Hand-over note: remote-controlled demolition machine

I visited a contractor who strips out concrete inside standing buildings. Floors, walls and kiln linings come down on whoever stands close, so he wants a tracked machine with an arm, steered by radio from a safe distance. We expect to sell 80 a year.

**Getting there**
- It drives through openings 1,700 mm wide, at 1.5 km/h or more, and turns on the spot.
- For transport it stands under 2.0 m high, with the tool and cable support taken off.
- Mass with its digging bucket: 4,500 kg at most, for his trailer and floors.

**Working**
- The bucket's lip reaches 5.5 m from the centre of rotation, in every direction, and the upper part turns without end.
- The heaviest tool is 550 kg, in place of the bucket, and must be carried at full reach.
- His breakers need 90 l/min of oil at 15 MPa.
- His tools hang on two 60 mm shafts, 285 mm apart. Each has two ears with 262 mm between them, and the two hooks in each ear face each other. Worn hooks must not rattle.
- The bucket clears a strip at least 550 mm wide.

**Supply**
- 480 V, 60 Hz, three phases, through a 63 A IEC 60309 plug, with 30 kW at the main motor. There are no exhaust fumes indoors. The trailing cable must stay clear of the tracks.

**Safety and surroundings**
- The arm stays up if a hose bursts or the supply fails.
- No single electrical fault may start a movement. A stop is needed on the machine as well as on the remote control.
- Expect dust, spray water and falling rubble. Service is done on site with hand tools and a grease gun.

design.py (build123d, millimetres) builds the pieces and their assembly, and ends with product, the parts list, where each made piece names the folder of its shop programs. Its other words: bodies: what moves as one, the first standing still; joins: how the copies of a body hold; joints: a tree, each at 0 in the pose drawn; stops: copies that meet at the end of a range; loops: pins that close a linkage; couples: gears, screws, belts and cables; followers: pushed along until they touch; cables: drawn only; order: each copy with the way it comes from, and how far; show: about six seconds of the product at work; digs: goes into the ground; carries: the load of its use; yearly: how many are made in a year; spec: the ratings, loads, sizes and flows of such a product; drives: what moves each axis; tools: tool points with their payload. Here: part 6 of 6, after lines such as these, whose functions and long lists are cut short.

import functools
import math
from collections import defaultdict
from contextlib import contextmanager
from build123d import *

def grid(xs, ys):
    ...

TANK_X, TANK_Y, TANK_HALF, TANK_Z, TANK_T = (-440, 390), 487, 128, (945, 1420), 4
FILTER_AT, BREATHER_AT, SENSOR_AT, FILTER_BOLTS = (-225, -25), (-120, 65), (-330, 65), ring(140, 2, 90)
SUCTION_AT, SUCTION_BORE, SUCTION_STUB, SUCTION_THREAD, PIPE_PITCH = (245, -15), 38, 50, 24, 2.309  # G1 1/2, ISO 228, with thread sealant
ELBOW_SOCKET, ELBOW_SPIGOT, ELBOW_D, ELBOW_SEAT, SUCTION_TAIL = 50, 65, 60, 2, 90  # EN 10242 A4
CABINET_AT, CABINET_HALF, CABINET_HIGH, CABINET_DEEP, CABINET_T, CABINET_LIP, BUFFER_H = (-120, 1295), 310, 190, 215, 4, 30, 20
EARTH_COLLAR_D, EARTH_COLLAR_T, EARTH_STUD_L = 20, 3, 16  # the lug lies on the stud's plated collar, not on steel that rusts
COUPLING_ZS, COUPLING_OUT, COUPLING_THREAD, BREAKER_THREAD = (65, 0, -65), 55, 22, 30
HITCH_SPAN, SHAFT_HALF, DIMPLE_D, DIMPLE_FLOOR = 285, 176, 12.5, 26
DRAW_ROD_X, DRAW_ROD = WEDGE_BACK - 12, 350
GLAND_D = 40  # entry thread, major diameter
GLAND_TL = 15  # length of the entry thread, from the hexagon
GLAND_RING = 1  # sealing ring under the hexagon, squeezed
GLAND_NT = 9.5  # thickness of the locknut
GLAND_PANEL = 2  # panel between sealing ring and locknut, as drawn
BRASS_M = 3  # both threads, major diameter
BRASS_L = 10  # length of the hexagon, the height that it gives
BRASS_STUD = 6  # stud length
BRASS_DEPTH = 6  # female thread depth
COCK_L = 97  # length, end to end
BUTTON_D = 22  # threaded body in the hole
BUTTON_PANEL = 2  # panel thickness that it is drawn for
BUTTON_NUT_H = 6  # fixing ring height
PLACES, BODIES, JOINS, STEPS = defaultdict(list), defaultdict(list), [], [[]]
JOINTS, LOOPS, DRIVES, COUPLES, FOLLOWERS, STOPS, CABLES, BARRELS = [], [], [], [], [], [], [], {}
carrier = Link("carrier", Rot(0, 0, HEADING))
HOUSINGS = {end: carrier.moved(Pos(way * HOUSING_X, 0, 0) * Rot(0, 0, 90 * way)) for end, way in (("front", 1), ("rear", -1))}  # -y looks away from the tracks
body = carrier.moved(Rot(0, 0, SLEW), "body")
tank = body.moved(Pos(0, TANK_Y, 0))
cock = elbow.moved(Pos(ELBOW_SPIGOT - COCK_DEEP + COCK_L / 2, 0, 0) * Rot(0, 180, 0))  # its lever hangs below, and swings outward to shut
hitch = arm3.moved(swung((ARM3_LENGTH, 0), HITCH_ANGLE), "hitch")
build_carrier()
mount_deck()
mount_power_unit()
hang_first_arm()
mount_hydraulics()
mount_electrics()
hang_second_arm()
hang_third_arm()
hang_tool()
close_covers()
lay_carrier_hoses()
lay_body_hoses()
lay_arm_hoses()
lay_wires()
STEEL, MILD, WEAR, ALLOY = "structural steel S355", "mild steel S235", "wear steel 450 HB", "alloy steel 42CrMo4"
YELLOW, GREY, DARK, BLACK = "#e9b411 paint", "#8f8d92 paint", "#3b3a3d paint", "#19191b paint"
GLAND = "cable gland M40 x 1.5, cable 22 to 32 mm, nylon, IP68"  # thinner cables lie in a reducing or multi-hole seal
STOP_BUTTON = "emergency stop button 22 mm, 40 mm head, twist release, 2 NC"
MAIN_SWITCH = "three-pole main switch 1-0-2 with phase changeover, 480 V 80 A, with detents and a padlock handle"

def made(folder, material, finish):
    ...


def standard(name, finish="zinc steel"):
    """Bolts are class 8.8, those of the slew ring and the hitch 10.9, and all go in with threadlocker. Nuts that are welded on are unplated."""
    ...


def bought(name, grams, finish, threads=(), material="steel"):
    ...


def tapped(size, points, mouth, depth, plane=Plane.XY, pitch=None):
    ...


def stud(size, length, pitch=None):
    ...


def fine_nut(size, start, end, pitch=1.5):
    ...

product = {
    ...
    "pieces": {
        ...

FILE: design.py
        "Cabinet buffer": bought("rubber buffer mount 30 x 20 M8, two tapped holes", 40, "black rubber", tapped(8, [(0, 0)], BUFFER_H, 9.5) + tapped(8, [(0, 0)], 0, -9.5), "rubber NR"),
        "Gland body": bought(GLAND, 39.2, "grey plastic", stud(GLAND_D, GLAND_TL - GLAND_RING, 1.5), "PA6"),
        "Gland seal": bought(GLAND, 14.4, "black rubber", material="rubber"),
        "Gland dome nut": bought(GLAND, 27, "grey plastic", material="PA6"),
        "Gland locknut": bought(GLAND, 10.4, "grey plastic", fine_nut(GLAND_D, -GLAND_PANEL, -GLAND_PANEL - GLAND_NT), "PA6"),
        "Door gasket": made("door_gasket", "foam", "black rubber"),
        "Earth stud": bought("earthing weld stud M8 x 16 with a 20 mm contact collar, steel 4.8, tin plated", 13, "tin plated steel",
                             [{**stud(8, -EARTH_COLLAR_T - EARTH_STUD_L)[0], "from": [0, 0, EARTH_COLLAR_T + 1]}], MILD),
        "Earth lug": bought("tubular crimp lug, 16 mm2, for an M8 weld stud, tinned copper", 12, "tin", material="copper"),
        "Motor earth lug": bought("tubular crimp lug, 10 mm2, for an M8 weld stud, tinned copper", 9, "tin", material="copper"),
        "Supply earth lug": bought("tubular crimp lug, 4 mm2, for an M8 weld stud, tinned copper", 7, "tin", material="copper"),
        "Spring washer M8": bought("spring lock washer M8, DIN 127 B, 8.1 x 14.8 x 2", 1.6, "zinc steel", material="spring steel"),
        "Main switch": bought(MAIN_SWITCH, 1100, "grey plastic", material="PA6"),
        "Switch handle": bought(MAIN_SWITCH, 60, "red plastic", material="PA6"),
        "Switch grommet": bought("push-in rubber grommet for a 74 mm hole, bore 62", 17, "black rubber", material="rubber EPDM"),
        "Motor breaker": bought("motor circuit breaker with overload trip, 480 V 65 A", 1100, "grey plastic", material="PA6"),
        "Motor starter": bought("star-delta contactor set, 480 V 30 kW, coils 24 V", 3200, "grey plastic", material="PA6"),
        "Control breaker": bought("three-pole miniature circuit breaker, 480 V 4 A", 380, "grey plastic", material="PA6"),
        "Power supply": bought("power supply, three-phase 480 V to 24 V 20 A, fused", 1100, "aluminium", material="aluminium 5052-H32"),
        "Circuit protector": bought("electronic circuit protector, 24 V, three channels set to 2, 8 and 10 A", 160, "grey plastic", material="PA6"),
        "Phase relay": bought("phase-sequence and thermistor relay, 480 V", 140, "grey plastic", material="PA6"),
        "Safety relay": bought("two-channel safety relay with monitored reset, 24 V, contacts 16 A", 200, "yellow plastic", material="PA6"),
        "Radio receiver": bought("radio receiver with stop and start contacts, CAN and an aerial socket, 24 V 4 W", 600, "black plastic", material="PC"),
        "Aerial": bought("stub aerial for the radio receiver, 50 ohm, panel thread M22 x 1.5, IP67", 90, "black plastic", stud(COUPLING_THREAD, 20, 1.5), "PA6"),
        "Driver board": made("driver_board", "FR4", "green plastic"),
        "Standoff": bought("male-female hexagon standoff M3 x 10 + 6, 5.5 across flats, brass", 2.2, "brass", stud(BRASS_M, BRASS_STUD) + tapped(BRASS_M, [(0, 0)], BRASS_L, BRASS_DEPTH), "brass C360"),
        "Stop bracket": made("stop_bracket", STEEL, BLACK),
        "Stop button body": bought(STOP_BUTTON, 14, "black plastic", stud(22, 13, 1.5), "PA6"),
        "Stop button head": bought(STOP_BUTTON, 14, "red plastic", material="PA6"),
        "Stop button nut": bought(STOP_BUTTON, 4, "grey plastic", fine_nut(BUTTON_D, -BUTTON_PANEL, -BUTTON_PANEL - BUTTON_NUT_H), "PA6"),
        "Stop button contacts": bought(STOP_BUTTON, 28, "grey plastic", material="PA6"),
        "Lamp post": made("lamp_post", MILD, BLACK),
        "Lamp": bought("LED work lamp 24 V 24 W, IP67", 620, "#f4f6f8 paint", tapped(8, grid((-22, 22), [0]), 0, -18), "aluminium A380"),
        "Cable post": made("cable_post", MILD, GREY),
        "Cable arm": made("cable_arm", MILD, "zinc steel"),
        "Rivet nut": bought("blind rivet nut M6, flat head, sheet 0.5-3, steel", 4.3, "zinc steel", tapped(6, [(0, 0)], -7.5, 6.5)),
        "Cable clamp": bought("cable clamp for 25 mm cable, one M6 hole", 35, "black plastic", material="PA6"),
        "Mains plug": bought("mains plug IEC 60309, 63 A, 3P+E, 480 V", 750, "#b8b4b4 plastic", material="PA6"),
        "Left wall": made("left_wall", MILD, BLACK),
        "Right wall": made("right_wall", MILD, BLACK),
        "Wall grommet": bought("slit rubber hose grommet for a 46 mm hole, bore 32", 24, "black rubber", material="rubber NBR"),
        "Bridge": made("bridge", MILD, BLACK),
        "Post bar": made("post_bar", STEEL, BLACK),
        "Left hood": made("left_hood", "ABS", YELLOW),
        "Right hood": made("right_hood", "ABS", YELLOW),
        "Left front cover": made("left_front_cover", "ABS", GREY),
        "Right front cover": made("right_front_cover", "ABS", GREY),
        "Rear cover": made("rear_cover", "ABS", GREY),
        "Cover sleeve 8": bought("flanged steel sleeve 15.8 x 8.4 x 6, flange 26 x 2", 14, "zinc steel"),
        "Cover sleeve 10": bought("flanged steel sleeve 19.8 x 10.4 x 6, flange 30 x 2", 20, "zinc steel"),
        "Hood grip": bought("recessed grip for a 160 x 75 cut-out", 75, "black plastic", material="ABS"),
        "Arm sleeve": bought("steel spacer sleeve 23.8 x 16.4 x 34", 62, "zinc steel"),
        "Seam strap": made("seam_strap", MILD, BLACK),
        "Side grille": made("side_grille", MILD, DARK),
        "Front grille": made("front_grille", MILD, DARK),
        "First arm": made("first_arm", "cast steel", YELLOW),
        "Hose hoop": made("hose_hoop", MILD, YELLOW),
        "Deep hoop": made("deep_hoop", MILD, YELLOW),
        "Second arm tube": made("second_arm_tube", STEEL, YELLOW),
        "Tube plug": made("tube_plug", STEEL, YELLOW),
        "Root cheek": made("root_cheek", STEEL, YELLOW),
        "Cylinder ear": made("cylinder_ear", STEEL, YELLOW),
        "Fork inner": made("fork_inner", STEEL, YELLOW),
        "Fork middle": made("fork_middle", STEEL, YELLOW),
        "Fork outer": made("fork_outer", STEEL, YELLOW),
        "Long boss": made("long_boss", STEEL, YELLOW),
        "Short boss": made("short_boss", STEEL, YELLOW),
        "Hose shield": made("hose_shield", STEEL, BLACK),
        "Coupling bracket": made("coupling_bracket", MILD, BLACK),
        "Bulkhead union": bought("bulkhead hose union M22 x 1.5, DN12", 260, "zinc steel", stud(COUPLING_THREAD, 30, 1.5)),
        "Tool coupling": bought("flat-face quick coupling ISO 16028 size 19, bulkhead M22 x 1.5", 900, "zinc steel", stud(COUPLING_THREAD, 30, 1.5)),
        "Breaker coupling": bought("flat-face quick coupling ISO 16028 size 19, 100 l/min at 1 bar, bulkhead M30 x 2", 1150, "zinc steel", stud(BREAKER_THREAD, 30, 2)),
        "Bulkhead nut": bought("bulkhead nut M22 x 1.5", 32, "zinc steel", fine_nut(COUPLING_THREAD, 0, 10)),
        "Bulkhead nut M30": bought("bulkhead nut M30 x 2", 58, "zinc steel", fine_nut(BREAKER_THREAD, 0, 10, 2)),
        "Third arm side": made("third_arm_side", STEEL, YELLOW),
        "Third arm web": made("third_arm_web", STEEL, YELLOW),
        "Horn cap": made("horn_cap", STEEL, YELLOW),
        "Hose clamp": bought("hose clamp for 21 mm hose, one M8 hole", 70, "zinc steel"),
        "Hose union": bought("straight hose union DN12 with a swivel nut", 280, "zinc steel"),
        "Barrel guard": made("barrel_guard", MILD, DARK),
        "Rod guard": made("rod_guard", MILD, DARK),
        "Side link": made("side_link", STEEL, YELLOW),
        "Link ring": made("link_ring", STEEL, YELLOW),
        "Push bar": made("push_bar", STEEL, YELLOW),
        "Front toggle": made("front_toggle", STEEL, DARK),
        "Rear toggle": made("rear_toggle", STEEL, DARK),
        "Hitch gib": made("hitch_gib", "steel C45", "zinc steel"),
        "Hitch wedge": made("hitch_wedge", "steel C45", "zinc steel"),
        "Draw rod": standard(f"ROD M12x{DRAW_ROD}"),
        "Set screw": standard("ISO4026 M12x20"),
        "Hitch shaft": made("hitch_shaft", ALLOY, "bright steel"),
        "Bucket shell": made("bucket_shell", STEEL, DARK),
        "Bucket side": made("bucket_side", STEEL, DARK),
        "Side cutter": made("side_cutter", WEAR, DARK),
        "Bucket top": made("bucket_top", STEEL, DARK),
        "Bucket tube": made("bucket_tube", STEEL, DARK),
        "Bucket lip": made("bucket_lip", WEAR, DARK),
        "Bucket ear": made("bucket_ear", STEEL, DARK),
        "Third arm belly": made("third_arm_belly", STEEL, YELLOW),
        "Housing diaphragm": made("housing_diaphragm", STEEL, GREY),
    },
    "bodies": BODIES,
    "joins": JOINS,  # welds are MAG fillets
    "joints": JOINTS,
    "loops": LOOPS,
    "couples": COUPLES,
    "followers": FOLLOWERS,
    "stops": STOPS,
    "drives": DRIVES,
    "tools": [{"on": "Hitch shaft-1", "at": hitch.at(HITCH_SPAN / 2, 0, 0), "payload_kg": 550}],  # the heaviest tool, in place of the bucket, with the outriggers down
    # Rails: 480 V three-phase, 50 A, from the mains plug through the main switch, which isolates everything; 24 V, 20 A, from the power supply; 5 V, 0.5 A, made on the board.
    # Pump motor, 46 A: motor breaker, star-delta starter, 7 x 10 mm2. Its thermistors: phase relay, 2 x 0.75 mm2, which opens the starter's coil circuit.
    # Power supply and phase relay: the 4 A control breaker. The circuit protector splits the 24 V three ways:
    # 2 A, never switched, to the radio receiver and on to the safety relay's logic; 10 A through that relay's contacts to the board; 8 A to the cooler's fan (6.3 A, 2 x 1.5 mm2).
    # Stop button (4 x 0.75 mm2) and the receiver's stop contacts lie in series in both channels of the relay, and the receiver's start contact resets it.
    # The board feeds every coil, so a stop cuts pump and valves. The receiver has only CAN to the board, and a coaxial lead to the aerial.
    # Each coil lies between two switches, one in its section's feed and one in its own return; the feeds are read back, and trip at 12 A (EN 60204-1, 9.4.3).
    # 20 valve coils of 0.75 A, whose current is measured and held: feeds in a 10-core loom, returns and pressure sensor in a 24-core loom;
    # 8 selector coils of 0.8 A, by 12 cores on each side of the slip ring; 3 starter coils; 2 lamps of 1 A, 2 x 1 mm2. Oil sensor: 24 V and two board inputs, 4 x 0.5 mm2.
    # Earth, one stud for each conductor: mains to cabinet, cabinet to door and to deck, 16 mm2; to the motor by its cable, 10 mm2; to the power supply, 4 mm2.
    # Oil, 100 l/min: tank, suction cock (wired open, shut only for service), pump, valve block, cooler, filter, tank. The tenth section feeds the outriggers' selector, and signals their load to the pump.
    # Pump and travel motors drain straight to the tank. The brakes of slew and tracks are let off by their motors' oil.
    "cables": CABLES,
    "digs": [name for name in BODIES["hitch"] if name.startswith(("Bucket", "Side cutter"))],
    "order": STEPS[0],  # each weldment is bored and painted before anything is pressed or screwed to it
    "show": [{"move": {"slew": -15, "tool": 95}, "seconds": 1.5},
             {"move": {"slew": 40, "first arm": -20, "second arm": 8, "third arm": -15}, "seconds": 2},
             {"move": {"first arm": 5, "second arm": -18, "third arm": -45, "tool": 20}, "seconds": 1.5},
             {"move": {"slew": 0, "first arm": 0, "second arm": 0, "third arm": 0, "tool": 0}, "seconds": 2}],
    "carries": [{"on": ["Hitch shaft-1", "Hitch shaft-2"], "newtons": 5400}],
    "spec": {"grams": 4470000,
             "volts": 480, "watts": 30000,
             # the oil's way through the tank; the rest of it lies in hoses and bought units
             "flows": [{"of": "oil", "bar": 0.1, "in": tank.at(*FILTER_AT, TANK_Z[0] + 150), "out": cock.at(10 - COCK_L / 2 - SUCTION_TAIL, 0, 0),
                        "open": {"suction cock": 0}, "shut": {"suction cock": 90}, "bore": SUCTION_BORE}]},
}
